Subject: Spraying robot for small tunnels and mine roadways

Hello,

We build and hire out concrete pumps to tunnelling contractors. Their crews still hold the spray nozzle by hand under unsupported roof. We want a tracked, remote-controlled wet shotcrete spraying robot to stand beside our pumps, and would build 60 a year. It carries no concrete pump.

It needs a 6 m boom, and should line roofs up to 7 m high and walls up to 10 m apart with an even layer. It works ahead and to both sides. The smallest roadway is 3 m wide and 3 m high, and it must set up there, on floors uneven by up to 200 mm. It must never tip in a position that the operator can reach.

Mass is 3000 kg, which is what our hoist cage takes. For travel it must fit within 5.2 m length, 1.25 m width and 2.5 m height, and climb 1 in 5. Power is 11 kW from a 380 V, 50 Hz, 32 A socket.

Our concrete hose has 64 mm bore and DN65 grooved ends, and runs at up to 7 bar. Filled, it hangs on the head with 60 kg. Everything gets wet and is hit by gritty rebound. A stop button must stop our pump too. If power fails, the crew must still be able to bring the boom home.

We aim at a works cost of 45,000 euros each, with at most 25,000 euros of special tooling. Our works cuts, folds, machines, welds and paints steel. Foundries, forges, moulders, gear cutters, heat treaters and hydraulics dealers are all within a day's drive.

Regards,
Head of equipment

# The design

## What the brief asks of the machine

The hard case is full reach. The boom carries 60 kg of hose, its own wrist and the jet's push, for which I allow 0.5 kN. A 3000 kg machine, only 1.25 m wide on the move, has to hold that up. So it needs legs, and a boom that gets short.

## A 6 m boom in a 5.2 m envelope

| Choice | Size at the brief's limits | Result |
|---|---|---|
| One-stage telescope | 3.15 m outer tube less 1.15 m overlap: 2 m stroke, 6 m boom | fills the whole 5.2 m, and is over 0.5 m longer when closed |
| Folding boom, two 3 m links | nozzle 3 m out puts the elbow 2.6 m above the line, 4.5 m up | hits a 3 m roof |
| **Two-stage telescope** | 2 x 1350 mm; 6.1 m from pivot to the roll unit's end | chosen |
| All legs sliding across the body | the rear pair gives 2.0 m between feet | rear only |
| **Front legs swinging out 45°** | 2.5 m between feet, and 0.78 m further ahead | chosen |
| Open slew ring and pinion | needs a brake and guards against grit | loses |
| **Enclosed worm slew drive** | locks itself | chosen |

For travel the boom turns to the rear and lies on a rest over the hood.

## Three tubes, one cylinder, two chains

The tubes are 160 x 200, 120 x 160 and 80 x 120 mm, all with 6 mm walls, and slide on nylon pads. At full reach the middle tube sees about 9.4 kN m at the outer mouth: over 140 cm³, 67 MPa.

A 63/45 cylinder moves the middle tube. One leaf chain pulls the inner tube out and another pulls it back, so the head moves twice as far. Port reliefs hold the cylinder to 31 kN. Each chain then sees 15.6 kN and breaks at 54 kN.

The cylinder lies beside the boom, 75 mm from the middle tube's wall. Its collar is therefore 35 mm plate, while the outer collar is 15 mm.

## What each axis needs and gets

| Axis | Needs | Rated |
|---|---|---|
| Slew | jet sideways: 0.5 kN x 6.4 m = 3.2 kN m | 5 kN m |
| Lift | 110 kN | 126 kN at 16 MPa |
| Telescope | about 6 kN at 60° up with the jet, plus pad friction | 28 kN |
| Roll | hose 60 kg x 0.95 m = 0.56 kN m; about 0.9 with head and jet | 0.99 kN m |
| Tilt | hose 60 kg x 0.42 m = 0.25 kN m, plus the head | 0.5 kN m |
| Circling | hose at the nozzle's mouth, and jet: 3.3 kN x 11 mm = 36 N m | 68 N m |
| Tracks | 1 in 5: 5.8 kN, plus rolling | 2 x 1.9 kN m / 0.16 m = 23.7 kN |

The lift is worst at full reach 25° down, over a drop in the floor, where its lever is only 152 mm: 18.5 kN m x cos 25° / 0.152 m = 110 kN. A jet pointing up adds 22 kN. That exceeds the rating but stays under the 165 kN at the 21 MPa relief. The lift's 50 mm pins run in two 36 mm bronze bushes: 132 kN / (2 x 36 x 50) = 37 MPa.

The slew drive is rated for a tilting moment of 135 kN m and sees about 20. Holding valves lock lift, telescope, roll, tilt and jacks. The travel drives have spring brakes.

## An even layer

A fixed jet leaves stripes, so the nozzle circles. A motor turns an eccentric with 11 mm throw, 155 mm from a gimbal. The nozzle leans by 4.1°, and its mouth, 742 mm from the gimbal, draws a circle of about 105 mm. The gimbal's axes meet the motor's and the journal's in one point, so the link doesn't slide on its journal.

## Standing on four feet

Each jack has an 80 mm bore and reaches 250 mm below the tracks. A front foot carries an estimated 25 kN, 730 mm outside its bearing: 18.3 kN m / 214 cm³ = 86 MPa in the 180 x 100 x 10 beam. Wear strips let each beam run in its sleeve whatever the tubes' tolerances.

With the legs folded, full reach to the side would overturn the machine. The controller therefore reads every beam, lock pin and jack pressure. It lets the telescope out only when the machine is set up, and only within 110° either side of ahead.

## Pieces without dies

At 60 a year and 25,000 euros of tooling, patterns and press dies are out. Cut plate, standard tube and turned bar need only jigs.

| Pieces | Material | Process and what it asks |
|---|---|---|
| Frame, post, leg plates | S355, mostly 8 to 25 mm | laser-cut, welded; slew seats and pin bores machined after welding |
| Rails, beams, boom tubes | S355 hollow section | sawn, drilled; pads, strips and shims take up tolerances |
| Middle collar | S355, 35 mm | flame-cut, so a wider gap round the tube |
| Hood, tank shell, shield | S235, mostly 1.5 to 5 mm | laser-cut, folded |
| Jack and lift barrels | S355 honed tube | gland's seat and thread in one chucking |
| Glands, pistons | ductile iron | turned |
| Jack rods; lift rod | hardened shaft steel; C45 | ground bar, chromed |
| Main pins, eccentric | 42CrMo4 | turned; eccentric also ground |
| Pivot bushes | phosphor bronze | turned, pressed in |
| Front hinges' bushes | 42CrMo4 | turned, hardened, ground, pressed in |
| Pads | PA6 | milled |
| Nozzle | TPU | turned from extruded tube; its flange is its own gasket |

Bought complete: slew drive, rotary actuators, travel drives, belts, rollers, leg and telescope cylinders, motor, pump, valves and switchgear. The 28 cm³ pump gives 41 L/min at 1460 rpm. At 16 MPa that is 10.9 kW before losses, so it has a torque limiter.

## Hoses and cables

Six wrist hoses are clamped along the outer tube. They leave over a saddle and hang in loops that pay out the telescope's stroke. Two looms pass round the post in slack, sleeved loops. The trailing cable is clamped to the tank's back, so no pull reaches the cabinet.

## Assembly and service

The frame is welded and painted first. Then come running gear, slew drive, post and lift cylinder, legs, tank and power unit, hood, boom, and last the wrist and head. Two side doors open the power unit. The nozzle comes off with a union nut and the injector unscrews, as both wear.

## Check against the brief

- **6 m boom:** met, 6.1 m.
- **Remote control:** met by radio for boom, wrist and tracks; missed for the legs, which are swung, pinned and set by hand at the machine. Question to the buyer: is the roof always supported where it sets up? If not, the legs need remote drives and locks.
- **7 m roof, 10 m between walls:** met; the nozzle's mouth reaches 8.0 m up and 6.4 m from the slew axis.
- **Ahead and to both sides:** met, 110° either side of ahead.
- **Even layer:** to be tested.
- **Set-up in a 3 x 3 m roadway:** missed in part. The feet fit, 2.63 m over them, and the level boom's shield is 2.06 m high. But the closed boom reaches over 3 m from the slew axis, so it can't turn there from its rest to ahead. It has to be turned in a wider place and driven in on level floor. Question to the buyer: is such a place always near?
- **Uneven floor, 200 mm:** met for height, 250 mm; missed where the floor slopes: the rigid feet need packing there, and must get ball seats instead. How far these tilt, and what holds them together in the 70 mm under the raised jack's gland, has to be worked out.
- **No tipping:** missed on the hand levers: they bypass the controller, and full reach to the rear would tip it. Shut-off valves must block telescope-out, slew, legs and tracks there too; the controller opens them, and must have a battery, so that a machine without mains still comes home, even from a roadway too narrow to turn the boom to its rest. The valves' circuit and place, and the battery's size, have to be worked out. By radio, to be tested; I estimate 175 mm of margin at full reach at the sector's edge, and 90 mm with the closed boom to the rear.
- **3000 kg:** missed. The pieces come to about 2970 kg, and the oil up to the gauge's lower mark, 238 L, adds 207 kg: about 3180 kg before hoses and cables. A lower tank with less oil, and lighter plates, must save at least 180 kg and what hoses and cables weigh. Which plates can give it has to be worked out, and the tipping margins estimated again with it. Until then the machine must not go into the hoist cage in one load.
- **Travel size:** met, about 4.65 x 1.11 x 2.22 m, legs folded and head turned aside.
- **1 in 5:** pull met; stability to be tested with the boom on its rest, and missed off it. The boom must lie on its rest: ahead, the centre of mass is only about 125 mm behind the idlers. Off the rest, the controller must keep the front legs spread, with their feet no higher than just above the floor, and free the tracks only then; a switch on each front jack must show it. What that switch can see, where only the plain rod passes, has to be worked out.
- **11 kW, 380 V, 32 A:** voltage and current met, about 25 A with the water dosing pump and the 24 V supply; 11 kW missed at full load: 11 + 0.55 + 0.48 = 12 kW before losses. The oil pump's torque limiter must be set lower; how low has to be worked out.
- **Hose, 60 kg and 7 bar:** DN65 end and 64 mm inlet bore met; axes carry the 60 kg by the table; pressure to be tested.
- **Wet and grit:** to be tested; wipers, scrapers, a sealed cabinet and an enclosed slew drive serve it.
- **Stop also stops the pump:** met, through the safety relay and the pump's socket.
- **Power failure:** met by a hand pump and hand levers: telescope, half a turn of slew and lift take at most 2.1 + 4.3 + 2.4 L, about 730 strokes of 12 cm³; behind the shut-off valves they also need the battery.
- **Cost and tooling:** not costed; both sums have to be worked out against 45,000 and 25,000 euros before release. Cut plate, stock tube and bought drives serve them.

Three more spots are loaded hard. The front hinges' bushes stand under about 135 MPa, from 126 kN on 50 x 18.7 mm. That is too much for bronze, but the hinges turn unloaded, so the bushes are hardened steel, greased through the stub pins. Under the rear strips, 8 mm walls in the leg beams would bend locally at an estimated 340 MPa, close to S355's yield; with 10 mm it is 340 x (8 / 10)² = 218 MPa. The sleeves have no room for thicker walls inside, and carry 15 mm straps from web to web instead. The middle tube's wall beside its collar comes near 300 MPa at the relief, so on the first machine the telescope's reliefs get the lowest setting that pad friction allows. The collar is welded on there, so the wall's fatigue life must also be calculated before release. Beams, sleeves and middle tube need strain gauges there.

The model that follows doesn't have the shut-off valves, the battery, the jack switches, the track lock and the feet's ball seats yet, and is still too heavy. All of this must be put right before release; the reliefs can wait for the first machine.

design.py (build123d, millimetres) builds the pieces and their assembly, and ends with product, the parts list, where each made piece names the folder of its shop programs. Its other words: bodies: what moves as one, the first standing still; joins: how the copies of a body hold; joints: a tree, each at 0 in the pose drawn; stops: copies that meet at the end of a range; loops: pins that close a linkage; couples: gears, screws, belts and cables; cables: drawn only; order: each copy with the way it comes from, and how far; show: about six seconds of the product at work; yearly: how many are made in a year; spec: the ratings, loads, sizes and flows of such a product; drives: what moves each axis; tools: tool points with their payload. Part 1 of 8:

FILE: design.py
"""Tracked wet shotcrete spraying robot: 3000 kg allowed, as drawn at least 180 kg over; 11 kW, 6 m boom. The slew axis is x = y = 0, the rear is +x."""

import math

from build123d import *


# ---- Pose, degrees
SLEW_POSE, DROOP, ROLL_POSE, TILT_POSE = 23, 14, -6, 60
LIFT_DOWN, LIFT_UP, TILT_HALF = 25, 60, 120

# ---- Threads
PITCH = {3: 0.5, 6: 1, 8: 1.25, 10: 1.5, 12: 1.75, 16: 2, 20: 2.5}
CLEAR = {3: 3.4, 6: 6.6, 8: 9, 10: 11, 12: 13.5, 16: 17.5, 20: 22}  # ISO 273, medium
ACROSS_FLATS = {3: 5.5, 6: 10, 8: 13, 10: 16, 12: 18, 16: 24, 20: 30}
HEX_HEAD = {6: 4, 8: 5.3, 10: 6.4, 12: 7.5, 16: 10}
NUT_HEIGHT = {10: 8.4, 12: 10.8}
WELD_NUT = {6: (18.5, 2, 7), 8: (22.5, 2.5, 10), 10: (26.5, 3, 13)}  # ISO 21670: flange, its thickness, height
SHOULDER_SCREW = {10: (8, 13, 6.25, 2.8, 16, 7), 16: (12, 18, 9.57, 4, 24, 10)}  # ISO 7379: thread, its length, neck, its length, head, its height
CIRCLIP = {20: (19, 1.3, 1.2, 2.6, 4), 55: (52, 2.15, 2, 5.4, 7.2)}  # DIN 471: groove, its width, thickness, width, lug
SWITCH_THREAD = (12, 1)
G14, G12, G1 = (13.2, 1.337), (21, 1.814), (33.2, 2.309)  # ISO 228 pipe threads: diameter, pitch
G12_SEAL, G1_SEAL = (21.54, 28.58, 2.49), (33.89, 42.8, 3.38)  # bonded seals for these threads: bore, diameter, thickness

# ---- Main frame
HALF_WIDTH, CLEARANCE = 540, 390
RAIL_W, RAIL_H, RAIL_WALL, RAIL_Y, RAIL_FRONT, RAIL_REAR = 100, 150, 6, 250, -260, 2510
RAIL_TOP, RAIL_OUT = CLEARANCE + RAIL_H, RAIL_Y + RAIL_W / 2
END_T, HEAVY_T, WALL_T = 10, 15, 8
BULKHEAD_X, BULKHEAD_LOW = (330, 1130), 150
SHELF_FRONT, SHELF_REAR, SHELF_TOP, HANGER_W = -875, -125, 305, 50
BOX_HALF, BOX_RIM, FLOOR_REAR = 380, 915, 780
FLOOR_TOP, BOX_INSIDE = RAIL_TOP + HEAVY_T, HALF_WIDTH - WALL_T
FRONT_WALL_HALF = 392
NOSE_GUSSET_Y, NOSE_GUSSET_TOE, NOSE_GUSSET_SNIPE = RAIL_OUT - RAIL_W + RAIL_WALL / 2, 30, 10  # in line with each rail's inner web
RISER_W, RISER_H, RISER_WALL, RISER_BEVEL = 60, 120, 4, 57  # behind the rails the risers taper out under the hood's rear posts
DECK_FRONT, DECK_REAR, DECK_T, DECK_SKIRT = 1105, 2700, 5, 75
DECK_TOP, DECK_L = RAIL_TOP + RISER_H + DECK_T, DECK_REAR - DECK_FRONT
TONGUE_END, TONGUE_ROOT_R = DECK_FRONT - 3, 25  # the bed runs on along each rail, and spreads the rear legs' load to both of its webs
WAY_X, WAY_W, DECK_WAYS, SUCTION_X = 1190, 76, [(-385, 190), (0, 410), (385, 190)], 1620  # hose ways: y and length

# ---- Tracks
TRACK_Y, BELT_W, BELT_BAND, BELT_LUG, BELT_CORD = 425, 230, 28, 22, 10
SPROCKET_X, WHEEL_Z, WHEEL_R = 1480, 235, 150
IDLER_X, IDLER_R = 150, 170
ROLLER_X, ROLLER_R = (440, 710, 980, 1250), 60
ROLLER_Z, IDLER_Z = (BELT_BAND + BELT_LUG + r for r in (ROLLER_R, IDLER_R))  # both bear on the ground
SKID_X, SKID_TOP, SKID_R, SKID_T = 800, 415, 300, 20
TRACK_FRAME_W, TRACK_FRAME_TOP, TRACK_FRAME_LOW = 170, 305, 80
TRACK_FRAME_FRONT, TRACK_FRAME_REAR, FORK_FRONT, FORK_H = 300, 1300, 65, 90
TRACK_INSIDE = TRACK_FRAME_W / 2 - WALL_T
TENSIONER_END, DRIVE_PLATE_T = 620, 25
RECOIL, FORK_BLOCK, FORK_PLAY, PLUNGER_AT, TENSIONER_BOLTS = 30, 56, 0.25, 270, [(-36, 0), (36, 0)]
GUIDE_W, GUIDE_T, GUIDE_L, SHIM_T = 20, 12, 225, 1  # the shims are chosen to suit each welded frame
AXLE_HALF = TRACK_INSIDE - SHIM_T
SPROCKET_TEETH, SPROCKET_T, SPROCKET_TIP = 14, 25, 170
HUB_SPIGOT, HUB_PCD, HUB_DRUM, SPROCKET_PCD, HUB_BOLTS = 150, 180, 180, 208, 8

# ---- Legs: along each leg, x runs outward from its hinge (front) or from the machine's middle (rear)
BEAM_W, BEAM_H, BEAM_WALL, BEAM_L, BEAM_Z = 100, 180, 10, 820, 805
SLEEVE_W, SLEEVE_H, SLEEVE_WALL = 120, 200, 6
STRIP_L, STRIP_W, STRIP_T = 240, 76, 3  # wear strips on each beam's tail, dressed until it runs in its own sleeve, whatever the tubes' tolerances
FRONT_STRIP_AT, REAR_STRIP_AT = 5, 45  # from the tail: the rear beams carry most, and bear well inside their open ends
LEG_PLAY, LEG_NOTCH, HINGE_PLAY = 3, 29, 0.3  # beside the folded sleeve; from the hinge to the side plate's edge; at each end of the hinge, once it is shimmed
HINGE_X, HINGE_Y, LEG_SWING = -355, BOX_INSIDE - SLEEVE_W / 2 - LEG_PLAY, 45
REAR_LEG_X = (890, 1020)
FRONT_LEG = dict(tail=-260, mouth=380, jack=1105, stroke=300, port=50, strip=FRONT_STRIP_AT, plate=(665, 975), ribs=(722, 810, 898))
REAR_LEG = dict(tail=-520, mouth=330, jack=1000, stroke=510, port=20, strip=REAR_STRIP_AT, plate=(635, 1170), ribs=(722, 855, 988, 1121))
LOCK_R, LOCK_D, LOCK_HOLE, HINGE_PAD_T, THRUST_T = 110, 25, 26, 20, 2
LOBE_REACH, LOBE_EDGE, LOBE_CORNER, LEG_ENTRY = 95, 12, 10, 25  # the hinge pad's lobe shuts the spread leg's lock hole until the leg is spread; the leg goes in so many degrees folded
LOCK_HEAD, PIN_SWITCH_GAP, PIN_SWITCH_Z, PIN_LUG_AT, BEAM_SWITCH_AT = 48, 2, 20, 18, 20  # switches see each lock pin's head, and each beam's tail go by
PIN_LOCK_R, PIN_LOCK_Z, PIN_LOCK_T, PIN_LOCK_REACH = 144, 7, 6, 46  # between the two lock holes
END_PLAY = 0.6  # a side, between welded cheeks
STRAP_L, SPANNER_WINDOW, SPANNER_AT = 100, 50, 55
STRAP_W = SLEEVE_W - SLEEVE_WALL  # from web to web: flare welds fill the sleeve's corners under it
LEG_PLATE_FRONT, LEG_PLATE_REAR, JIG_HOLE = -415, -200, 7
HINGE_HALF = SLEEVE_H / 2 + HINGE_PAD_T + THRUST_T + SHIM_T + HINGE_PLAY  # the shims are chosen to suit each tube
LEG_PLATE_Z = (BEAM_Z - HINGE_HALF - HEAVY_T, BEAM_Z + HINGE_HALF)
STUB_HEAD, STUB_HEAD_T, STUB_SCREWS = 110, 12, [(x, y) for x in (-29, 29) for y in (-29, 29)]
FLANGE_W, FLANGE_H, FLANGE_BOLTS = 130, 290, [(y, z) for y in (-40, 40) for z in (-122, 122)]
JACK_OFFSET, JACK_PLATE_T, RIB_T, RIB_W, PIPE_X = 120, 20, 12, 90, -85
FLANGE_BACK = JACK_OFFSET + JACK_PLATE_T + HEAVY_T
LEG_BORE, LEG_ROD = 40, 28
RAM_PIN, RAM_EYE, RAM_EYE_W, RAM_BALL_W, RAM_NECK, RAM_BOTTOM = 20, 52, 13, 16, 32, 55  # each ram has a spherical plain bearing GE 20 at both ends
RAM_FORK, RAM_FORK_L, RAM_FORK_BASE, RAM_FORK_SLOT, RAM_PIN_AT, RAM_SCREWS = 50, 72, 20, 18, 50, [(0, -13), (0, 13)]
RAM_PORT_FACE, RAM_PORT_BACK, RAM_PORTS, RAM_PORT_Y = 62, 45, [(-22, -51), (22, -51)], 20  # from the foot's pin
ADAPTOR_NECK, ADAPTOR_L, ADAPTOR_WAY = 40, 60, 22
WALL_WAY_Y = 235

# ---- Jacks and lift cylinder: honed tube and chromed rod, their inside
JACK_BORE, LIFT_BORE, BARREL_WALL, ROD_D = 80, 100, 10, 56
JACK_LOW, JACK_TOP, JACK_DOWN, JACK_UP = 650, 1730, 250, 580
GLAND_FLANGE, JACK_CAP_T, LIFT_CAP_T, PISTON_L, PISTON_SEAT, PISTON_WEB = 12, 45, 25, 50, 15, 14
JACK_GLAND_L, LIFT_GLAND_L, JACK_CAP_NOSE, LIFT_CAP_NOSE = 130, 100, 25, 26
THREAD_STEP, MOUTH_STEP = 8, 3  # over the bore: the gland's O-ring passes clear of the thread, and is squeezed in the seat behind it
JACK_THREAD, LIFT_THREAD = (JACK_BORE + THREAD_STEP, 2), (LIFT_BORE + THREAD_STEP, 2)  # M88 x 2 and M108 x 2, cut in the barrels
JACK_BARREL_LOW = JACK_LOW + GLAND_FLANGE
JACK_BARREL_L = JACK_TOP - JACK_CAP_T - JACK_BARREL_LOW
JACK_PORTS = (103, JACK_BARREL_L - 18)
JACK_PISTON_Z = JACK_LOW + JACK_GLAND_L + JACK_DOWN
FOOT_D, FOOT_T, FOOT_BOSS, FOOT_H, FOOT_SEAT = 130, 25, 90, 66, 46
JACK_ROD_L = JACK_PISTON_Z + PISTON_SEAT - FOOT_SEAT
ROD_THREAD, GLAND_THREAD, SPANNER_HOLE, LEAD_IN = 40, (GLAND_FLANGE + 5, 48), 6.5, 4
WIPER_AT, WIPER_OPENING, CUP_AT, GLAND_RING_AT, PISTON_SEAL_AT, PISTON_RING_AT = 2, 61, 28, 70, 19, 7
RING_ROOM, RING_DEPTH, BACK_UP_T, STATIC_GAP = 4, 2.4, 1.4, 0.1  # a 3 mm O-ring of 90 Shore A, with a back-up ring on each side that it is pressed toward
PORT_D, PORT_H, PORT_SPIGOT, PORT_SPIGOT_H = 28, 15, 18, 3
VALVE_T, VALVE_L, ELBOW_ARM = 36, 140, 24
GAUGE_POINTS, SENSOR_L = [(-105, 0), (-65, 0)], 45  # on each holding valve, a port to the rod's side and one to the piston's
PIPE_OFF = -PIPE_X - JACK_BORE / 2 - BARREL_WALL - PORT_H

# ---- Slew drive and post: x runs forward from the slew axis
SLEW_H, SLEW_FOOT_PCD, SLEW_RING_PCD, SLEW_RING_R, SLEW_BOLTS, SLEW_RATIO = 110, 365, 480, 257, 16, 85
WORM_Y, WORM_Z, WORM_HALF = 295, 51, 170
FLAG_R, FLAG_W, SWITCH_R, SWITCH_L, SWITCH_GAP, SWITCH_SEAT_Z = 332, 30, 321, 50, 5, 95  # marks the boom's rest
SEAT_D, SEAT_BORE, SEAT_H, SLEW_BORE, SLEW_RACE, PILOT_H = 420, 270, 10, 320, 410, 3  # both seats of the slew drive are faced after welding
SLEW_PILOT, POST_PILOT = SLEW_BORE - 0.2, SLEW_RACE + 0.2
ENCODER_H, ENCODER_SCREWS, LEVER_Z, LEVER_T, DRIVER_R, BED_WAYS = 85, [(-46, 0), (46, 0)], 100, 8, 60, [(0, -100), (0, 100)]
REACH_SECTOR = 110  # degrees either side of straight ahead: further round, the controller keeps the telescope in
GUIDES_ON_BED, WRIST_GUIDE, BOOM_GUIDE = [(290, -330), (200, -464)], (-195, 1400), (-100, 1090)  # the looms' eyes: x, y on the bed and x, z on the post
POST_BASE_T, POST_GAP, POST_REAR, POST_TOE = 22, 197, -280, 170
POST_FOOT = FLOOR_TOP + SEAT_H + SLEW_H + POST_BASE_T
PIVOT_X, PIVOT_Z, PIVOT_HEAD = -260, 1882, 75
POST_WEB_LOW, POST_WEB_HIGH, POST_WEB_TOP = -35, -165, 1640
PIN_D, BUSH_OD, BOSS_D, BUSH_L, BUSH_FLANGE, BUSH_FLANGE_T, BOSS_FLAT = 50, 60, 90, 36, 80, 4, 40
PIN_PLAY, BUSH_PRESS, BUSH_BORE = 0.06, 0.09, 50.1  # the bore closes to 50 as the bush is pressed in
KEEPER_T, KEEPER_EDGE, KEEPER_SCREWS = 8, 17, [(-30, -42), (30, -42)]
KEEPER_SLOT, EYE_SEAT = (-0.3, KEEPER_T + 0.5), 64
LIFT_FOOT, LIFT_EYE = (90, 900), (300, -152)  # on the post, on the boom
LIFT_STROKE, LIFT_CLOSED = 437, 731
LIFT_PISTON_LOW = BOSS_FLAT + LIFT_CAP_T + LIFT_CAP_NOSE
LIFT_TOP = LIFT_PISTON_LOW + PISTON_L + LIFT_STROKE + LIFT_GLAND_L
LIFT_BARREL_L = LIFT_TOP - GLAND_FLANGE - BOSS_FLAT - LIFT_CAP_T

# ---- Boom: x runs outward from the pivot
OUTER, MIDDLE, INNER, TUBE_WALL = (160, 200, 55, 2660), (120, 160, 160, 2715), (80, 120, 260, 2810), 6  # width, height, tail, mouth
STAGE_STROKE = 1350
HEEL_T, HEEL_R, HEEL_L, HEEL_HALF = 12, 80, 520, 85
PAD_L, PAD_W, PAD_T, PAD_GROOVE, PAD_INSET = 100, 56, 13.5, (25, 11.2), 55  # the pads are faced to suit each set of tubes, for 0.5 mm of play a side
PAD_SCREWS, TAIL_PAD_SCREWS, PEG_HOLE = [(-30, -19), (5, 19)], [(0, -19), (35, 19)], (10.2, 7)
CHAIN_D, CHAIN_W, CHAIN_PIN, LACING, LACING_PITCH = 10.9, 23, 4.5, 3.3, 6.3  # leaf chain LL 0866, ISO 4347: 12.7 pitch, 6 x 6 plates, breaks at 54 kN
SHEAVE_R, SHEAVE_RIM, SHEAVE_W, SHEAVE_PIN, SHEAVE_BORE = 38, 41, 30, 20, 23
SHEAVE_OUT, EAR_GAP, SHEAVE_HEAD, SHEAVE_HEAD_T, SHEAVE_SCREW_R = 45, 32, 50, 5, 18
EAR_FOOT, EAR_TONGUE, EAR_SHOULDER, EAR_PLAY = 45, 25, 15, 1.5  # a tail ear: along the tube's floor, under its roof, behind the roof's edge, and the gap that the weld closes
CHAIN_IN_Z, CHAIN_BACK_Z = INNER[1] / 2 + 5.5, -MIDDLE[1] / 2 - 8.5
ANCHOR_L, ANCHOR_W, ANCHOR_T, ANCHOR_SCREWS, ANCHOR_EYE, ANCHOR_SLOT = 90, 24, 11, (-15, 9, 33), 6.5, 14
ANCHOR_X, CHAIN_LUG_X, CHAIN_BOLT_EYE, INNER_END_T = (460, 2505), 2520, 37.5, 12
TELE_Y, TELE_BASE, TELE_BORE, TELE_ROD, MIDDLE_COLLAR_T = -135, 950, 63, 45, 35
COLLAR_GAP, COLLAR_CORNER = 0.9, 9  # a side: a collar's window takes the largest tube of EN 10219, with its sharpest corners; it hangs on the tube's top, and the weld closes the gaps
FLAME_GAP, RIM_SCREW_DEPTH = 1.5, 20  # the middle collar's window is flame-cut, and its scrapers' holes are blind
FOOT_GUSSET, FOOT_GUSSET_Z, LUG_GUSSET, LUG_GUSSET_Y = (180, 90), 76, (130, 45), 44  # length and height
SCRAPER_T, SCRAPER_SQUEEZED, SCRAPER_BITE, SCRAPER_PLATE_T = 4, 3.6, 0.3, 3  # at the mouths of the tubes
OUTER_RIM, MIDDLE_RIM, OUTER_RIM_SCREW, MIDDLE_RIM_SCREW, HOME_AT, HOME_HOLE = (92, 122), (76, 100), (48, 112), (48, 90), (114, -47), 12.5  # y, z
HANGER_X, HANGER_OUT, COMB_X, COMB_WAY = 700, 50, (1230, 1920), (92, -47)  # the wrist hoses' way under the shield
RIBBON_Y, RIBBON_PITCH, RIBBON_Z, RIBBON_SLOT = 150, 15, 97, (94, 22)
HOSE, CLAMP_T, CLAMP_SCREWS = 14, 17, [(-54, 0), (54, 0)]
HOSE_BEND, SADDLE_W, SADDLE_T, SADDLE_LAND, SADDLE_WRAP = 100, 104, 4, 20, 150  # the least radius of DN 6 hose to EN 853
SHIELD_REAR, SHIELD_FRONT, SHIELD_T = 200, 2715, 2
SHIELD_HALF, SHIELD_ROOF_HALF, SHIELD_LOW, SHIELD_EAVE, SHIELD_TOP = 225, 150, -115, 112, 178
BEARER_X, BEARER_W, BEARER_L, BEARER_T, BEARER_SCREWS = (620, 1500, 2350), 130, 60, 4, (-40, 40)
SHIELD_BOLTS = [(x, y) for x in BEARER_X for y in BEARER_SCREWS]
NOSE_D, NOSE_WALL, NOSE_DISC_T, NOSE_L, NOSE_FLANGE_T = 178, 6, 12, 53, 20

# ---- Wrist: helical rotary actuators
ROLL_X = INNER[3] + NOSE_DISC_T + NOSE_L + NOSE_FLANGE_T
ROLL_FLANGE, ROLL_FLANGE_T, ROLL_PCD, ROLL_BOLTS, ROLL_D, ROLL_L = 230, 18, 200, 12, 158, 505
ROLL_OUT_PCD, WRIST_T, WRIST_HALF, WRIST_TOP, WRIST_LOW = 85, 20, 85, 95, -118
TILT_X, TILT_D, TILT_TOP, TILT_FACE, TILT_OUT_PCD = 3531, 117, 120, -130, 80
TILT_FOOT = TILT_X - ROLL_X - ROLL_L - WRIST_T
TILT_FEET, TILT_FOOT_L = [(y, z) for y in (-70, 70) for z in (78, -99)], 60
TILT_PORTS, TILT_POINTS, PORT_NOTCH = [(-22, -99), (22, -99)], [(0, -18), (0, 6)], (84, -82)

# ---- Spray head: z runs along the circling motor's shaft from the link's face, x toward the nozzle
HEAD_FORWARD, HEAD_DOWN, HEAD_PITCH = 150, 215, 45
YOKE_HALF, YOKE_T, YOKE_REAR, YOKE_BROW, YOKE_FACE, YOKE_CHIN, MOTOR_PLATE_T = 70, 10, -70, -125, -113, 68, 12
ORBIT_D, ORBIT_FLANGE_T, ORBIT_PCD, ORBIT_PILOT, ORBIT_SHAFT, ORBIT_SHAFT_L = 84, 16, 106.4, 82.55, 25, 68  # SAE A face
ORBIT_PORTS, ORBIT_SHOULDER = [(-18, -50), (18, -50)], (28.5, 8)
KEY_W, KEYWAY_W, KEY_TOP = 8, 8.1, 15.5  # DIN 6885 key on a 25 mm shaft
THROW, ECCENTRIC_L, SHAFT_WASHER_D, SHAFT_WASHER_T = 11, 70, 30, 5
CRANK_BORE, CRANK_D, CRANK_W, CRANK_TRACK = 55, 100, 25, 90  # self-aligning ball bearing 2211
CRANK_PRESS, CRANK_FLOAT, CRANK_SEAL = 0.02, 1.5, (65, 80, 8)  # k6 on the journal; the outer ring floats in H7; shaft seal DIN 3760
GIMBAL_X, GIMBAL_Z, GIMBAL_LEVER, GIMBAL_T = 160, -195, 155, 25
GIMBAL_OUT, GIMBAL_IN, TRUNNION, GIMBAL_PIN, GIMBAL_BUSH = (155, 135, 32), (120, 98), (115.6, 90), 16, 20
GIMBAL_FORK, GIMBAL_TIP = 98, 20  # the gimbal's arms reach round the motor to pivots on its axis, so the link neither slides nor rocks on the journal
LINK_R, LINK_HALF, LINK_END, LINK_PCD, LINK_T, LINK_WALL, LINK_COVER_T = 66, 60, -4, 116, 56, 10, 10
LINK_BACK, LINK_SPIGOT = GIMBAL_LEVER - CRANK_W / 2 - CRANK_FLOAT - LINK_WALL, LINK_T - LINK_WALL - CRANK_W - 2 * CRANK_FLOAT
MIX_D, MIX_BORE, MIX_TAIL = 76, 64, -105  # the bore of the concrete hose
GROOVE_AT, GROOVE_W, GROOVE_D = 16, 8, 72  # grooved end for a DN65 coupling
INJECTOR_Z, INJECTOR_L, INJECTOR_NOSE, INJECTOR_D, INJECTOR_SHOULDER, INJECTOR_SOCKET = 215, 112, 24, 84, 6, 15
AIR_RING_D, AIR_RING_L, AIR_FLAT, AIR_ANGLES = 124, 50, 57.5, (12, -42)
MIX_THREAD, INJECTOR_THREAD, COLLAR_THREAD = (MIX_D, 2), (80, 2), (104, 2)
RING_NUT_RIM, RING_NUT_HOLE, COLLAR_D, COLLAR_L, COLLAR_SCREW_Z = 9, 5, 120, 76, 43
COLLAR_THREAD_END, LOCK_GROOVE, LOCK_GROOVE_W = 33, 94, 10  # the collar's two bolts bite in this groove of the ring nut
NOZZLE_D, NOZZLE_BORE, NOZZLE_L = 80, 50, 415
NOZZLE_FLANGE, NOZZLE_FLANGE_T, NOZZLE_SQUEEZED = 94, 12, 10.5

# ---- Oil tank
TANK_FRONT, TANK_REAR, TANK_TOP, TANK_T, TANK_ROOF_T, TANK_LID_T = BOX_HALF, 780, 1490, 3, 10, 6
TANK_FOOT, TANK_FOOT_WALL, TANK_FOOT_Y, TANK_BOLT_X = 70, 5, 470, (450, 710)
TANK_BOLTS = [(x, s * TANK_FOOT_Y) for x in TANK_BOLT_X for s in (-1, 1)]
TANK_LOW, TANK_X, TANK_L = FLOOR_TOP + TANK_FOOT, (TANK_FRONT + TANK_REAR) / 2, TANK_REAR - TANK_FRONT
TANK_H, TANK_LIP = TANK_TOP - TANK_ROOF_T - TANK_LOW, 120
GAUGE_Y, GAUGE_Z, SUCTION, CASE_DRAIN = -445, (1190, 1385), (-110, 672), (-60, 1020)
TRAVEL_DRAINS, LEAK_PORT_Z = [(80, 672), (120, 672)], 40  # the travel motors' leak oil: y and z on the tank, and the port's height over each motor's axis
LID_Y, LID_SIZE, GASKET_T, GASKET_SQUEEZED = 220, (340, 500), 2, 1.6
LID_SCREWS = [(x, y) for x in (-150, 0, 150) for y in (-230, -77, 77, 230) if x or abs(y) > 100]
FILTER_AT, FILTER_PCD, BREATHER_AT = (-90, -170), 126, (-110, -340)
TANK_EYES, EYE_THREAD_L, EYE_COLLAR, EYE_RING = [(-130, -62), (130, -62)], 17, (25, 8), (45, 25)  # DIN 580 M10
CORD_CLAMP_AT, CORD_CLAMP_TURN, CORD_SQUEEZE = (-430, 1230), 35, 0.6  # y and z on the tank's back, where the trailing cable is anchored
CORD_HALF, CORD_SCREWS, CORD_SEAT, CORD_PLATE_T, CORD_NUT = (42, 30, 16.5), [(-13, 0), (13, 0)], (12.4, 9), 3, (12, 9.5)  # DIN 3015-1, group 2

# ---- Enclosure
HOOD_EAVE, HOOD_TOP, HOOD_ROOF_HALF, HOOD_T, ROOF_T, DOOR_T, HOOD_FOOT = 1590, 1765, 330, 3, 2, 1.5, 40
HOOD_HALF = HALF_WIDTH - DOOR_T
HOOD_SCREWS = (-480, -170, 170, 480)
PURLIN, HOOD_POST, PURLIN_Y = (40, 60, 4), (40, 40, 3), 290  # width, height, wall: the frame under the boom rest
DOOR_HINGE_X, DOOR_HINGE_R, DOOR_OPEN = (1475, 2330), 9, 90
DOOR_RIB_X, DOOR_RIB_T, DOOR_RAIL, EDGE_RAIL_AT = (1114, 2691), 8, (20, 40, 2), 14
HINGE_L, SEAL_D = 120, 18.6  # the seal's bulb lies on the hinge line
STRUT_WALL, STRUT_DOOR, STRUT_STROKE, STRUT_ROD = (480, 1130), (390, 1620), 200, 350  # y, z of the gas spring's eyes
STRUT_PAD_T, STRUT_SHOULDER = 20, 16  # as high as the nut on the door's rib
LATCH_Z, LATCH_D, LATCH_REACH = 805, 22, 24
REST_X, REST_POST, REST_H, CRADLE_W, CRADLE_H, CRADLE_FLARE = 1570, 120, 115, 180, 55, 40
COOLER_AT, COOLER_SCREWS = (-60, 1310), [(y, z) for y in (-180, 180) for z in (-180, 180)]
PLUG_D, PLUG_AT = 72, (-2750, -620)
STATION_AT, START_AT, SOCKET_AT, AERIAL_AT, REAR_SCREWS = (-492, 1040), (-492, 1400), (-470, 770), (200, 1620), [(0, -48), (0, 48)]

# ---- Power unit, valves and cabinet
MOTOR_X, MOTOR_Y, MOUNT_H, MOTOR_H = 1900, -110, 45, 160  # IEC 160M, B35
MOTOR_FEET = [(x, y) for x in (108, 318) for y in (-127, 127)]
MOTOR_Z = DECK_TOP + HEAVY_T + MOUNT_H + MOTOR_H
MOTOR_PCD, BELL_L, PUMP_HOLES = 300, 180, [(0, -73), (0, 73)]  # SAE B pump face
STAND_X, STAND_Y, STAND_W, STAND_H, STAND_L, STAND_T, STAND_FOOT = 1370, 255, 380, 300, 220, 5, 50
STAND_SCREWS = [(x, y) for x in (-80, 80) for y in (-220, 220)]
BANK_SCREWS = [(x, y) for x in (-30, 30) for y in (-155, 155)]
SECTION_W, RELIEVED_SECTIONS = 35, (0, 1, 4, 5)  # port reliefs: lift 5 MPa downward, telescope 10 MPa out and 20 MPa in, circling and slew 14 MPa
PRESSURE_FILTER_AT, PRESSURE_FILTER_SCREWS = (1600, 110), [(-55, 0), (55, 0)]
HAND_PUMP_AT, HAND_PUMP_SCREWS = (1600, -365), [(x, y) for x in (-60, 60) for y in (-27, 27)]
CABINET_X, CABINET_Y, CABINET_W, CABINET_D, CABINET_H, CABINET_T, CABINET_LIP, CABINET_FOOT_T = 2120, 230, 640, 220, 620, 3, 35, 6
MAGNET_D, MAGNET_T, TRANSMITTER_FEET = 20, 5, [(-100, 0), (100, 0)]
CABINET_FEET = [(x, y) for x in (-355, 355) for y in (80, 170)]
CABINET_OPENING, COVER_GASKET_T, COVER_SQUEEZED, ROOF_EAVE, CABINET_STOP_Z = (620, 550), 4, 2.8, 30, 545
COVER_SCREWS = [(x, CABINET_H / 2 + z) for x in (-336, -112, 112, 336) for z in (-292, -97, 97, 292) if abs(x) > 300 or abs(z) > 200]
COVER_Y = CABINET_D + COVER_SQUEEZED
GLAND_D, GLANDS = 32, [(-1, 130), (1, 130), (-1, 260), (-1, 390), (1, 260), (-1, 325), (1, 390), (-1, 195), (-1, 455), (-1, 65)]  # side and height
DIN_Z, DIN_L, DIN_SCREWS = 470, 580, (-275, 275)
SWITCHGEAR = {"Earth terminal": (-248, 24, 60, 50), "Main breaker": (-197, 72, 110, 90), "Motor starter": (-130, 55, 150, 110), "Dosing starter": (-77, 45, 110, 110), "Phase relay": (-40, 23, 90, 85),
              "Power supply": (17, 85, 125, 125), "Safety relay": (74, 23, 100, 110), "Controller": (146, 115, 110, 60), "Radio receiver": (233, 54, 100, 60)}  # place, width, height, depth
EARTH_WALL, EARTH_COVER, EARTH_BEARER, WASHER_T = (-295, 560), (-270, 545), 183, 0.7
SWITCH_SHAFT, CORD = 8, 16
BOARD_W, BOARD_H, BOARD_T, BOARD_X, BOARD_Z, STANDOFF_H = 130, 80, 1.6, (-190, 0, 190), 230, 10
BOARD_HOLES = [(x, y) for x in (-60, 60) for y in (-35, 35)]
CHANNELS, SUPPLY_PLUG, SIGNAL_PLUG, COIL_PLUG = 6, (-40, 31), (2, 31), (0, -32)

# ---- Water dosing box at the nose
DOSING_FRONT, DOSING_REAR, DOSING_HALF, DOSING_H, DOSING_T, DOSING_R = -860, -385, 380, 295, 3, 25
DOSING_X, DOSING_L = (DOSING_FRONT + DOSING_REAR) / 2, DOSING_REAR - DOSING_FRONT
DOSING_BOLTS, DOSING_PUMP_BOLTS = [(x, y) for x in (-180, 180) for y in (-260, 260)], [(x, y) for x in (-80, 80) for y in (-100, 100)]
TIE, TIE_Z, TIE_SCREWS, METER_Y, METER_Z, WATER_AT, WATER_INLET = 25, 60, (-170, 170), -150, (95, 185), (-110, -90), (-330, 160)

# ---- Frames
DOWN, TO_X, FROM_X, TO_Y, FROM_Y = Rot(180, 0, 0), Rot(0, 90, 0), Rot(0, -90, 0), Rot(-90, 0, 0), Rot(90, 0, 0)
SIDES, OUTWARD = (-1, 1), {-1: FROM_Y, 1: TO_Y}
YZ, XZ = Plane.YZ.location, Plane.XZ.location
BASE = (Align.CENTER, Align.CENTER, Align.MIN)
POST = Rot(0, 0, 180 + SLEW_POSE)
BOOM = POST * Pos(PIVOT_X, 0, PIVOT_Z) * Rot(0, DROOP, 0)
LIFT_LINE = (POST.inverse() * BOOM * Pos(LIFT_EYE[0], 0, LIFT_EYE[1])).position - Vector(LIFT_FOOT[0], 0, LIFT_FOOT[1])
LIFT = POST * Pos(LIFT_FOOT[0], 0, LIFT_FOOT[1]) * Rot(0, math.degrees(math.atan2(LIFT_LINE.X, LIFT_LINE.Z)), 0)
LIFT_OUT = LIFT_LINE.length - LIFT_CLOSED
ROLL = BOOM * Pos(ROLL_X, 0, 0) * TO_X
TILT = BOOM * Pos(TILT_X, 0, 0) * Rot(ROLL_POSE, 0, 0)
HEAD = TILT * Pos(0, 0, TILT_FACE) * Rot(0, 0, TILT_POSE)
IN_HEAD = Pos(HEAD_FORWARD, 0, -HEAD_DOWN) * Rot(0, 90 + HEAD_PITCH, 0)
JET = HEAD * IN_HEAD
SWIVEL = JET * Pos(0, 0, GIMBAL_Z)  # the motor's axis, the journal's and both of the gimbal's meet here
GIMBAL = SWIVEL * Pos(GIMBAL_X, 0, 0)
CONE = math.degrees(math.asin(THROW / GIMBAL_LEVER))
NOZZLE = GIMBAL * Rot(CONE, 0, 0)
CRANK = NOZZLE * Pos(-GIMBAL_X, 0, GIMBAL_LEVER)
LEGS = [(Pos(HINGE_X, s * HINGE_Y, BEAM_Z) * Rot(0, 0, s * (180 - LEG_SWING)), FRONT_LEG) for s in SIDES]
LEGS += [(Pos(x, 0, BEAM_Z) * Rot(0, 0, s * 90), REAR_LEG) for x, s in zip(REAR_LEG_X, SIDES)]
JACKS = [leg * Pos(size["jack"], 0, -BEAM_Z) for leg, size in LEGS]
HUBS = [Pos(SPROCKET_X, s * TRACK_Y, WHEEL_Z) * OUTWARD[s] for s in SIDES]
BED, SLEW = Pos(0, 0, FLOOR_TOP), Pos(0, 0, FLOOR_TOP + SEAT_H)
WORM = SLEW * Pos(0, WORM_Y, WORM_Z) * FROM_X
POWER = Pos(MOTOR_X, MOTOR_Y, MOTOR_Z)
TANK = Pos(TANK_X, 0, TANK_LOW)
DOSING = Pos(DOSING_X, 0, SHELF_TOP)
CABINET = Pos(CABINET_X, CABINET_Y, DECK_TOP + CABINET_FOOT_T)


# ---------------------------------------------------------------- Sketches and features
def outline(points):
    """A face through corners (x, y) or (x, y, corner radius)."""
    corners, runs = [Vector(*p[:2]) for p in points], []
    for k, p in enumerate(points):
        here = corners[k]
        back, ahead = (corners[k - 1] - here).normalized(), (corners[(k + 1) % len(points)] - here).normalized()
        if len(p) > 2 and p[2]:
            half = math.radians(back.get_angle(ahead)) / 2
            reach = p[2] / math.tan(half)
            runs.append((here + back * reach, here + (back + ahead).normalized() * (p[2] / math.sin(half) - p[2]), here + ahead * reach))
        else:
            runs.append((here,))
    edges = []
    for run, following in zip(runs, runs[1:] + runs[:1]):
        if len(run) == 3:
            edges.append(Edge.make_three_point_arc(*run))
        if (following[0] - run[-1]).length > 1e-6:
            edges.append(Edge.make_line(run[-1], following[0]))
    return Face(Wire(edges))


def both_sides(points):
    """The corners of an outline that is symmetric about x = 0, from those of its right half."""
    return [*points, *((-p[0], *p[1:]) for p in reversed(points))]


def strip(points, t, r):
    """The section of a folded sheet: its outer face runs through the points, the metal lies to the left, r is the inside radius."""
    path = [Vector(*p) for p in points]
    left = [Vector(a.Y - b.Y, b.X - a.X).normalized() for a, b in zip(path, path[1:])]
    near, far = [], []
    for k, p in enumerate(path):
        before, after = left[max(k - 1, 0)], left[min(k, len(left) - 1)]
        q, turn = p + (before + after) * (t / (1 + before.dot(after))), before.cross(after).Z
        radii = (0, 0) if abs(turn) < 1e-9 else (r + t, r) if turn > 0 else (r, r + t)
        near.append((p.X, p.Y, radii[0]))
        far.append((q.X, q.Y, radii[1]))
    return outline(near + far[::-1])


def box_section(w, h, wall):
    """Cold-formed hollow section, EN 10219."""
    with BuildSketch() as section:
        RectangleRounded(w, h, 2 * wall)
        RectangleRounded(w - 2 * wall, h - 2 * wall, wall, mode=Mode.SUBTRACT)
    return section.sketch


def annulus(outer, inner):
    with BuildSketch() as section:
        Circle(outer / 2)
        Circle(inner / 2, mode=Mode.SUBTRACT)
    return section.sketch


def circle_of(pcd, count, start=0.0):
    return [(pcd / 2 * math.cos(a), pcd / 2 * math.sin(a)) for a in (math.radians(start + 360 * k / count) for k in range(count))]


def drill(plane, points, d, depth=None):
    """Holes square to the plane: right through, or so deep."""
    with Locations(plane), Locations(*points):
        Hole(d / 2, depth)


def countersink(plane, points, d, depth):
    """Seats for ISO 10642 screws."""
    with Locations(plane), Locations(*points):
        CounterSinkHole(CLEAR[d] / 2, 1.12 * d, depth, 90)


def disc(plane, d, start, end, mode=Mode.ADD):
    """A round body on the plane's normal, from start to end."""
    with Locations(plane.offset(start)):
        Cylinder(d / 2, end - start, align=BASE, mode=mode)


def block(x, y, z, mode=Mode.ADD):
    """A block between pairs of coordinates."""
    with Locations((sum(x) / 2, sum(y) / 2, sum(z) / 2)):
        Box(abs(x[1] - x[0]), abs(y[1] - y[0]), abs(z[1] - z[0]), mode=mode)


def turned(profile):
    """The half section of a turned piece, from corners (diameter, z)."""
    return Plane.XZ * outline([(d / 2, z) for d, z in profile])


def span(half):
    return -half, half


# ---------------------------------------------------------------- Main frame
def make_rail():
    with BuildPart() as rail:
        extrude(Plane.YZ * box_section(RAIL_W, RAIL_H, RAIL_WALL), RAIL_REAR - RAIL_FRONT)
    return rail.part


def make_bulkhead():
    foot, inside = TRACK_Y - TRACK_FRAME_W / 2, RAIL_Y - RAIL_W / 2
    with BuildPart() as bulkhead:
        with BuildSketch(Plane.YZ):
            add(outline(both_sides([(150, CLEARANCE, 60), (230, BULKHEAD_LOW, 30), (foot, BULKHEAD_LOW), (foot, 280), (RAIL_OUT, 320), (RAIL_OUT, CLEARANCE), (inside, CLEARANCE), (inside, RAIL_TOP)])))
            with Locations((0, CLEARANCE + RAIL_H / 2)):
                SlotOverall(160, 64, mode=Mode.SUBTRACT)  # hose way
        extrude(amount=HEAVY_T)
    return bulkhead.part


def make_nose_plate():
    with BuildPart() as plate:
        with BuildSketch(Plane.YZ):
            Rectangle(2 * RAIL_OUT, RAIL_TOP - SHELF_TOP, align=(Align.CENTER, Align.MIN))
        extrude(amount=END_T)
        drill(Plane.YZ, [(0, 160)], 64)  # hose way
        drill(Plane.YZ, [(s * RAIL_Y, 105) for s in SIDES], 14)  # the rails drain here
    return plate.part


def make_nose_gusset():
    tip = END_T - RAIL_FRONT - BOX_HALF
    with BuildPart() as plate:  # carries the rail on under the front wall, which takes the front legs' load
        with BuildSketch(Plane.XZ):
            add(outline([(0, -RAIL_H), (0, -NOSE_GUSSET_SNIPE), (-NOSE_GUSSET_SNIPE, 0), (tip, 0), (tip, -NOSE_GUSSET_TOE), (-HEAVY_T, -RAIL_H)]))
        extrude(amount=HEAVY_T / 2, both=True)
    return plate.part


def make_tail_plate():
    with BuildPart() as plate:
        with BuildSketch(Plane.YZ):
            RectangleRounded(2 * RAIL_OUT, RAIL_H, 2 * RAIL_WALL)
        extrude(amount=END_T)
        drill(Plane.YZ, [(0, 0)], 50)  # towing eye
    return plate.part


def make_shelf():
    with BuildPart() as shelf:
        with BuildSketch():
            with Locations(((SHELF_FRONT + SHELF_REAR) / 2 - DOSING_X, 0)):
                RectangleRounded(SHELF_REAR - SHELF_FRONT, 2 * RAIL_OUT, 10)
        extrude(amount=HEAVY_T)
        drill(Plane.XY, DOSING_BOLTS, 10)
        drill(Plane.XY, DOSING_PUMP_BOLTS, 8)
    return shelf.part


def make_shelf_hanger():
    with BuildPart() as hanger:
        with BuildSketch(Plane.XZ):
            Rectangle(HANGER_W, CLEARANCE - SHELF_TOP, align=(Align.CENTER, Align.MIN))
        extrude(amount=END_T / 2, both=True)
    return hanger.part


def make_slew_bed():
    inside = RAIL_OUT - RAIL_W
    half = [(FLOOR_REAR, inside, TONGUE_ROOT_R), (TONGUE_END, inside), (TONGUE_END, RAIL_OUT), (FLOOR_REAR, RAIL_OUT, TONGUE_ROOT_R), (FLOOR_REAR, BOX_INSIDE), (-BOX_HALF, BOX_INSIDE)]
    with BuildPart() as bed:
        with BuildSketch():
            add(outline([*half, *((p[0], -p[1], *p[2:]) for p in reversed(half))]))
            with Locations(*BED_WAYS):
                Circle(35, mode=Mode.SUBTRACT)  # drains, and the encoder's cables
            with Locations((TANK_X, 0)):
                RectangleRounded(280, 340, 40, mode=Mode.SUBTRACT)  # reaches the tank's drain
        extrude(amount=HEAVY_T)
        drill(Plane.XY, circle_of(SLEW_FOOT_PCD, SLEW_BOLTS), CLEAR[16])
        drill(Plane.XY, TANK_BOLTS, CLEAR[10])
        drill(Plane.XY, ENCODER_SCREWS, 8)
    return bed.part


def make_slew_seat():
    with BuildPart() as seat:
        extrude(annulus(SEAT_D, SEAT_BORE), SEAT_H)
        extrude(Plane.XY.offset(SEAT_H) * annulus(SLEW_PILOT, SEAT_BORE), HEAVY_T - SEAT_H)
        drill(Plane.XY, circle_of(292, 4, 45), JIG_HOLE)  # held here while it is faced
        drill(Plane.XY, circle_of(SLEW_FOOT_PCD, SLEW_BOLTS), CLEAR[16])
    return seat.part


def make_side_plate():
    notch = HINGE_X + LEG_NOTCH  # the spread leg passes clear of this edge
    ledge, ear = LEG_PLATE_Z[0] + HEAVY_T, LEG_PLATE_Z[1] + HEAVY_T
    with BuildPart() as plate:
        with BuildSketch(Plane.XZ):
            add(outline([(-BOX_HALF, RAIL_TOP - 5), (BOX_HALF, RAIL_TOP - 5), (BOX_HALF, BOX_RIM), (LEG_PLATE_REAR + 40, BOX_RIM), (LEG_PLATE_REAR, ear), (notch, ear), (notch, ledge), (-BOX_HALF, ledge)]))
        extrude(amount=WALL_T / 2, both=True)
    return plate.part


def make_lower_front_wall():
    with BuildPart() as wall:
        with BuildSketch(Plane.YZ):
            Rectangle(2 * FRONT_WALL_HALF, LEG_PLATE_Z[0] - FLOOR_TOP, align=(Align.CENTER, Align.MIN))
        extrude(amount=WALL_T)
    return wall.part


def make_upper_front_wall():
    with BuildPart() as wall:
        with BuildSketch(Plane.YZ):
            Rectangle(2 * FRONT_WALL_HALF, LEG_PLATE_Z[1] - LEG_PLATE_Z[0] - HEAVY_T, align=(Align.CENTER, Align.MIN))
        extrude(amount=WALL_T)
        drill(Plane.YZ, [(s * WALL_WAY_Y, BEAM_Z - LEG_PLATE_Z[0] - HEAVY_T) for s in SIDES], 64)  # the jacks' hoses
    return wall.part


PIN_LOCK_AT = (PIN_LOCK_R * math.cos(math.radians(LEG_SWING / 2)), HINGE_Y - PIN_LOCK_R * math.sin(math.radians(LEG_SWING / 2)))


def make_leg_plate():
    front, rear, swing = LEG_PLATE_FRONT - HINGE_X, LEG_PLATE_REAR - HINGE_X, math.radians(LEG_SWING)
    half = [(front, BOX_INSIDE, 30), (rear, BOX_INSIDE), (rear, 360, 20), (12, 240, 40)]
    with BuildPart() as plate:
        with BuildSketch():
            add(outline([*half, *((p[0], -p[1], *p[2:]) for p in reversed(half))]))
        extrude(amount=HEAVY_T)
        drill(Plane.XY, [(0, s * HINGE_Y) for s in SIDES], PIN_D)
        drill(Plane.XY, [(x, s * HINGE_Y + y) for s in SIDES for x, y in STUB_SCREWS], 12)
        drill(Plane.XY, [(x, s * y) for s in SIDES for x, y in ((25, 395), (75, 510))], JIG_HOLE)  # held here while it is bored
        drill(Plane.XY, [(LOCK_R * math.cos(a), s * (HINGE_Y - LOCK_R * math.sin(a))) for s in SIDES for a in (0, swing)], LOCK_HOLE)  # folded, spread
        drill(Plane.XY, [(PIN_LOCK_AT[0], s * PIN_LOCK_AT[1]) for s in SIDES], 8)
    return plate.part


def make_sleeve_cradle():
    half, seat = (REAR_LEG_X[1] - REAR_LEG_X[0] + SLEEVE_W) / 2, BEAM_Z - SLEEVE_H / 2 - FLOOR_TOP
    with BuildPart() as cradle:
        with BuildSketch(Plane.XZ):
            add(outline(both_sides([(half + 22, 0), (half + 22, seat + SLEEVE_H - 20, 8), (half + 0.3, seat + SLEEVE_H - 20), (half + 0.3, seat, 8)])))
        extrude(amount=HEAVY_T / 2, both=True)
    return cradle.part


def make_deck_riser():
    foot, taper = RAIL_REAR - DECK_FRONT, RISER_H * math.tan(math.radians(RISER_BEVEL))
    with BuildPart() as riser:
        extrude(Plane.YZ * box_section(RISER_W, RISER_H, RISER_WALL), foot + taper)
        split(bisect_by=Plane(Pos(foot, 0, -RISER_H / 2) * Rot(0, RISER_BEVEL - 90, 0)), keep=Keep.TOP)
    return riser.part


HOOD_FEET = [(x, y) for x in (DECK_FRONT + 26, DECK_REAR - 26) for y in HOOD_SCREWS]
STAND_FEET = [(STAND_X + x, s * STAND_Y + y) for s in SIDES for x, y in STAND_SCREWS]
CABINET_BOLTS = [(CABINET_X + x, CABINET_Y + y) for x, y in CABINET_FEET]
FILTER_BOLTS = [(PRESSURE_FILTER_AT[0] + x, PRESSURE_FILTER_AT[1] + y) for x, y in PRESSURE_FILTER_SCREWS]
HAND_PUMP_BOLTS = [(HAND_PUMP_AT[0] + x, HAND_PUMP_AT[1] + y) for x, y in HAND_PUMP_SCREWS]
DECK_NUTS = HOOD_FEET + STAND_FEET + CABINET_BOLTS + FILTER_BOLTS + HAND_PUMP_BOLTS


def make_deck():
    with BuildPart() as deck:
        with BuildSketch(Plane.YZ):
            add(strip([(HALF_WIDTH, -DECK_SKIRT), (HALF_WIDTH, 0), (-HALF_WIDTH, 0), (-HALF_WIDTH, -DECK_SKIRT)], DECK_T, 6))
        extrude(amount=DECK_L)
        drill(Plane.XY, [(x - DECK_FRONT, y) for x, y in DECK_NUTS], CLEAR[8])
        drill(Plane.XY, [(SUCTION_X - DECK_FRONT, SUCTION[0])], WAY_W)
        with BuildSketch():
            for y, length in DECK_WAYS:
                with Locations((WAY_X - DECK_FRONT, y)):
                    SlotOverall(length, WAY_W, rotation=90)
        extrude(amount=-DECK_T, mode=Mode.SUBTRACT)
    return deck.part


def make_motor_bearer():
    with BuildPart() as bearer:
        with BuildSketch():
            RectangleRounded(80, 400, 8)
        extrude(amount=HEAVY_T)
        drill(Plane.XY, [(0, y) for _, y in MOTOR_FEET[:2]], 12)
        drill(Plane.XY, [(0, EARTH_BEARER)], 6)  # the frame's earth
    return bearer.part


# ---------------------------------------------------------------- Tracks
def make_track_frame():
    half, top = TRACK_FRAME_W / 2, TRACK_FRAME_TOP - WHEEL_Z
    with BuildPart() as frame:  # its origin lies over the idler's axle; cheeks are welded on, as the brake can't fold so deep a channel
        with BuildSketch(Plane.YZ.offset(TRACK_FRAME_FRONT - IDLER_X)):
            add(strip([(half, 0), (half, top), (-half, top), (-half, 0)], WALL_T, 18))
        extrude(amount=TRACK_FRAME_REAR - TRACK_FRAME_FRONT)
        block((0, IDLER_R + 20), span(25), (0, top), Mode.SUBTRACT)  # the idler recoils into this notch
    return frame.part

def make_track_cheek():
    tip, front, rear, low = FORK_FRONT - IDLER_X, TRACK_FRAME_FRONT - IDLER_X, TRACK_FRAME_REAR - IDLER_X, TRACK_FRAME_LOW - WHEEL_Z
    under, over = (IDLER_Z - WHEEL_Z + s * FORK_H / 2 for s in SIDES)
    with BuildPart() as cheek:
        with BuildSketch(Plane.XZ):
            add(outline([(tip, under, 6), (front, under, 10), (front, low, 10), (rear, low, 10), (rear, 0), (front, 0), (front, over), (tip, over, 6)]))
            with Locations((TENSIONER_END - IDLER_X - 60, -28)):
                SlotOverall(70, 30, mode=Mode.SUBTRACT)  # a grease gun reaches the tensioner
        extrude(amount=WALL_T / 2, both=True)
        drill(Plane.XZ, [(x - IDLER_X, ROLLER_Z - WHEEL_Z) for x in ROLLER_X], CLEAR[16])
    return cheek.part


def make_fork_guide():
    with BuildPart() as guide:  # the idler's fork slides between four of these
        Box(GUIDE_L, GUIDE_W, GUIDE_T)
    return guide.part


def make_tensioner_stop():
    with BuildPart() as stop:
        with BuildSketch(Plane.YZ):
            add(outline(both_sides([(TRACK_INSIDE, -55), (TRACK_INSIDE, TRACK_FRAME_TOP - WALL_T - WHEEL_Z, 19)])))
        extrude(amount=END_T)
        drill(Plane.YZ, [(y, IDLER_Z - WHEEL_Z + z) for y, z in TENSIONER_BOLTS], CLEAR[12])
    return stop.part


def make_belt_skid():
    height = SKID_TOP - TRACK_FRAME_TOP
    with BuildPart() as skid:  # carries the belt's upper run
        with BuildSketch(Plane.XZ):
            with Locations((0, height - SKID_R)):
                Circle(SKID_R)
            Trapezoid(260, height + 10, 70, align=(Align.CENTER, Align.MIN), mode=Mode.INTERSECT)
        extrude(amount=SKID_T / 2, both=True)
    return skid.part


def make_drive_plate():
    root, neck, low = BULKHEAD_X[1] + HEAVY_T - SPROCKET_X, TRACK_FRAME_REAR - SPROCKET_X, BULKHEAD_LOW - WHEEL_Z
    with BuildPart() as plate:  # butts against the rear bulkhead
        with BuildSketch(Plane.XZ):
            add(outline([(root, low), (neck, low), (-60, -115, 100), (115, -115, 115), (115, 115, 115), (-60, 115, 100), (neck, 44), (root, 44)]))
        extrude(amount=DRIVE_PLATE_T / 2, both=True)
        drill(Plane.XZ, [(0, 0)], HUB_SPIGOT + 0.5)
        drill(Plane.XZ, circle_of(HUB_PCD, HUB_BOLTS), CLEAR[12])
    return plate.part


def make_sprocket():
    with BuildPart() as sprocket:
        with BuildSketch():
            Circle(WHEEL_R)
            with PolarLocations(WHEEL_R - 4, SPROCKET_TEETH):
                add(outline([(0, -17), (SPROCKET_TIP - WHEEL_R + 4, -8, 5), (SPROCKET_TIP - WHEEL_R + 4, 8, 5), (0, 17)]))
        extrude(amount=SPROCKET_T)
        drill(Plane.XY, [(0, 0)], HUB_DRUM + 0.5)
        drill(Plane.XY, circle_of(SPROCKET_PCD, HUB_BOLTS), CLEAR[12])
    return sprocket.part


def make_travel_motor():
    seat = -TRACK_FRAME_W / 2
    with BuildPart() as motor:
        revolve(turned([(0, seat - 140), (120, seat - 140), (140, seat - 125), (140, seat - 20), (HUB_SPIGOT, seat - 20), (HUB_SPIGOT, seat), (204, seat), (204, seat + 23), (110, seat + 23), (110, 60), (0, 60)]), Axis.Z)
        drill(Plane.XY, circle_of(HUB_PCD, HUB_BOLTS), 12)
    return motor.part


def make_travel_hub():
    seat = -SPROCKET_T / 2
    with BuildPart() as hub:
        revolve(turned([(110.2, -61.8), (186, -61.8), (186, seat - 20), (230, seat - 20), (230, seat), (HUB_DRUM, seat), (HUB_DRUM, 85), (HUB_DRUM - 20, 95), (0, 95), (0, 60.2), (110.2, 60.2)]), Axis.Z)
        drill(Plane.XY, circle_of(SPROCKET_PCD, HUB_BOLTS), 12)
    return hub.part


def make_roller_axle():
    with BuildPart() as axle:
        disc(Plane.XY, 36, -AXLE_HALF, AXLE_HALF)
        for s in SIDES:
            disc(Plane.XY, 56, *sorted((s * 70.2, s * AXLE_HALF)))
            drill(Plane.XY.offset(s * AXLE_HALF), [(0, 0)], 16, 30)
    return axle.part


def make_roller():
    half = [(36.2, 70), (2 * ROLLER_R - 6, 70), (2 * ROLLER_R, 67), (2 * ROLLER_R, 42), (68, 38)]
    with BuildPart() as roller:
        revolve(turned([*half, *((d, -z) for d, z in reversed(half))]), Axis.Z)
    return roller.part


def make_idler_fork():
    yoke = IDLER_R + 35
    with BuildPart() as fork:
        disc(Plane.XY, 40, -AXLE_HALF, AXLE_HALF)
        for s in SIDES:
            block((-30, yoke), span(FORK_BLOCK / 2), (s * 50.2, s * AXLE_HALF))
        block((yoke - 25, yoke), span(FORK_BLOCK / 2), span(60))
        disc(Plane.YZ, 36, yoke, PLUNGER_AT)
        disc(Plane.YZ, 46, PLUNGER_AT, PLUNGER_AT + 15)
    return fork.part


def make_track_tensioner():
    mouth, end = PLUNGER_AT - 30, TENSIONER_END - IDLER_X
    with BuildPart() as tensioner:  # grease cylinder and preloaded recoil spring, on which the fork's plunger bears
        disc(Plane.YZ, 56, mouth, end)
        for k in range(7):
            disc(Plane.YZ, 92, mouth + 5 + 28 * k, mouth + 23 + 28 * k)
        block((end - 20, end), span(46), span(50))
        disc(Plane.YZ, 36.2, mouth, PLUNGER_AT, Mode.SUBTRACT)
        disc(Plane.YZ, 46.2, PLUNGER_AT, PLUNGER_AT + 15 + RECOIL, Mode.SUBTRACT)
        drill(Plane.YZ.offset(end), [(z, y) for y, z in TENSIONER_BOLTS], 12, 20)
    return tensioner.part


def make_idler():
    half = [(40.2, 50), (90, 50), (100, 10), (2 * IDLER_R - 50, 10), (2 * IDLER_R - 40, 18), (2 * IDLER_R, 18)]
    with BuildPart() as idler:
        revolve(turned([*half, *((d, -z) for d, z in reversed(half))]), Axis.Z)
    return idler.part


def belt_line(out):
    """The belt's path, so far outside its running face, from the sprocket over the top and round."""
    wheels = [(SPROCKET_X, WHEEL_Z, WHEEL_R), (SKID_X, SKID_TOP - SKID_R, SKID_R), (IDLER_X, IDLER_Z, IDLER_R), (ROLLER_X[-1], ROLLER_Z, ROLLER_R)]
    normals = [math.atan2(b[1] - a[1], b[0] - a[0]) - math.acos((a[2] - b[2]) / math.dist(a[:2], b[:2])) for a, b in zip(wheels, wheels[1:] + wheels[:1])]
    on = lambda wheel, a: Vector(wheel[0] + (wheel[2] + out) * math.cos(a), wheel[1] + (wheel[2] + out) * math.sin(a))
    arc = lambda wheel, a, b: Edge.make_three_point_arc(on(wheel, a), on(wheel, a + (b - a) % math.tau / 2), on(wheel, b))
    edges = []
    for k, wheel in enumerate(wheels):
        edges += [arc(wheel, normals[k - 1] if k else 0, normals[k]), Edge.make_line(on(wheel, normals[k]), on(wheels[(k + 1) % len(wheels)], normals[k]))]
    return Wire([*edges, arc(wheels[0], normals[-1], 0)])
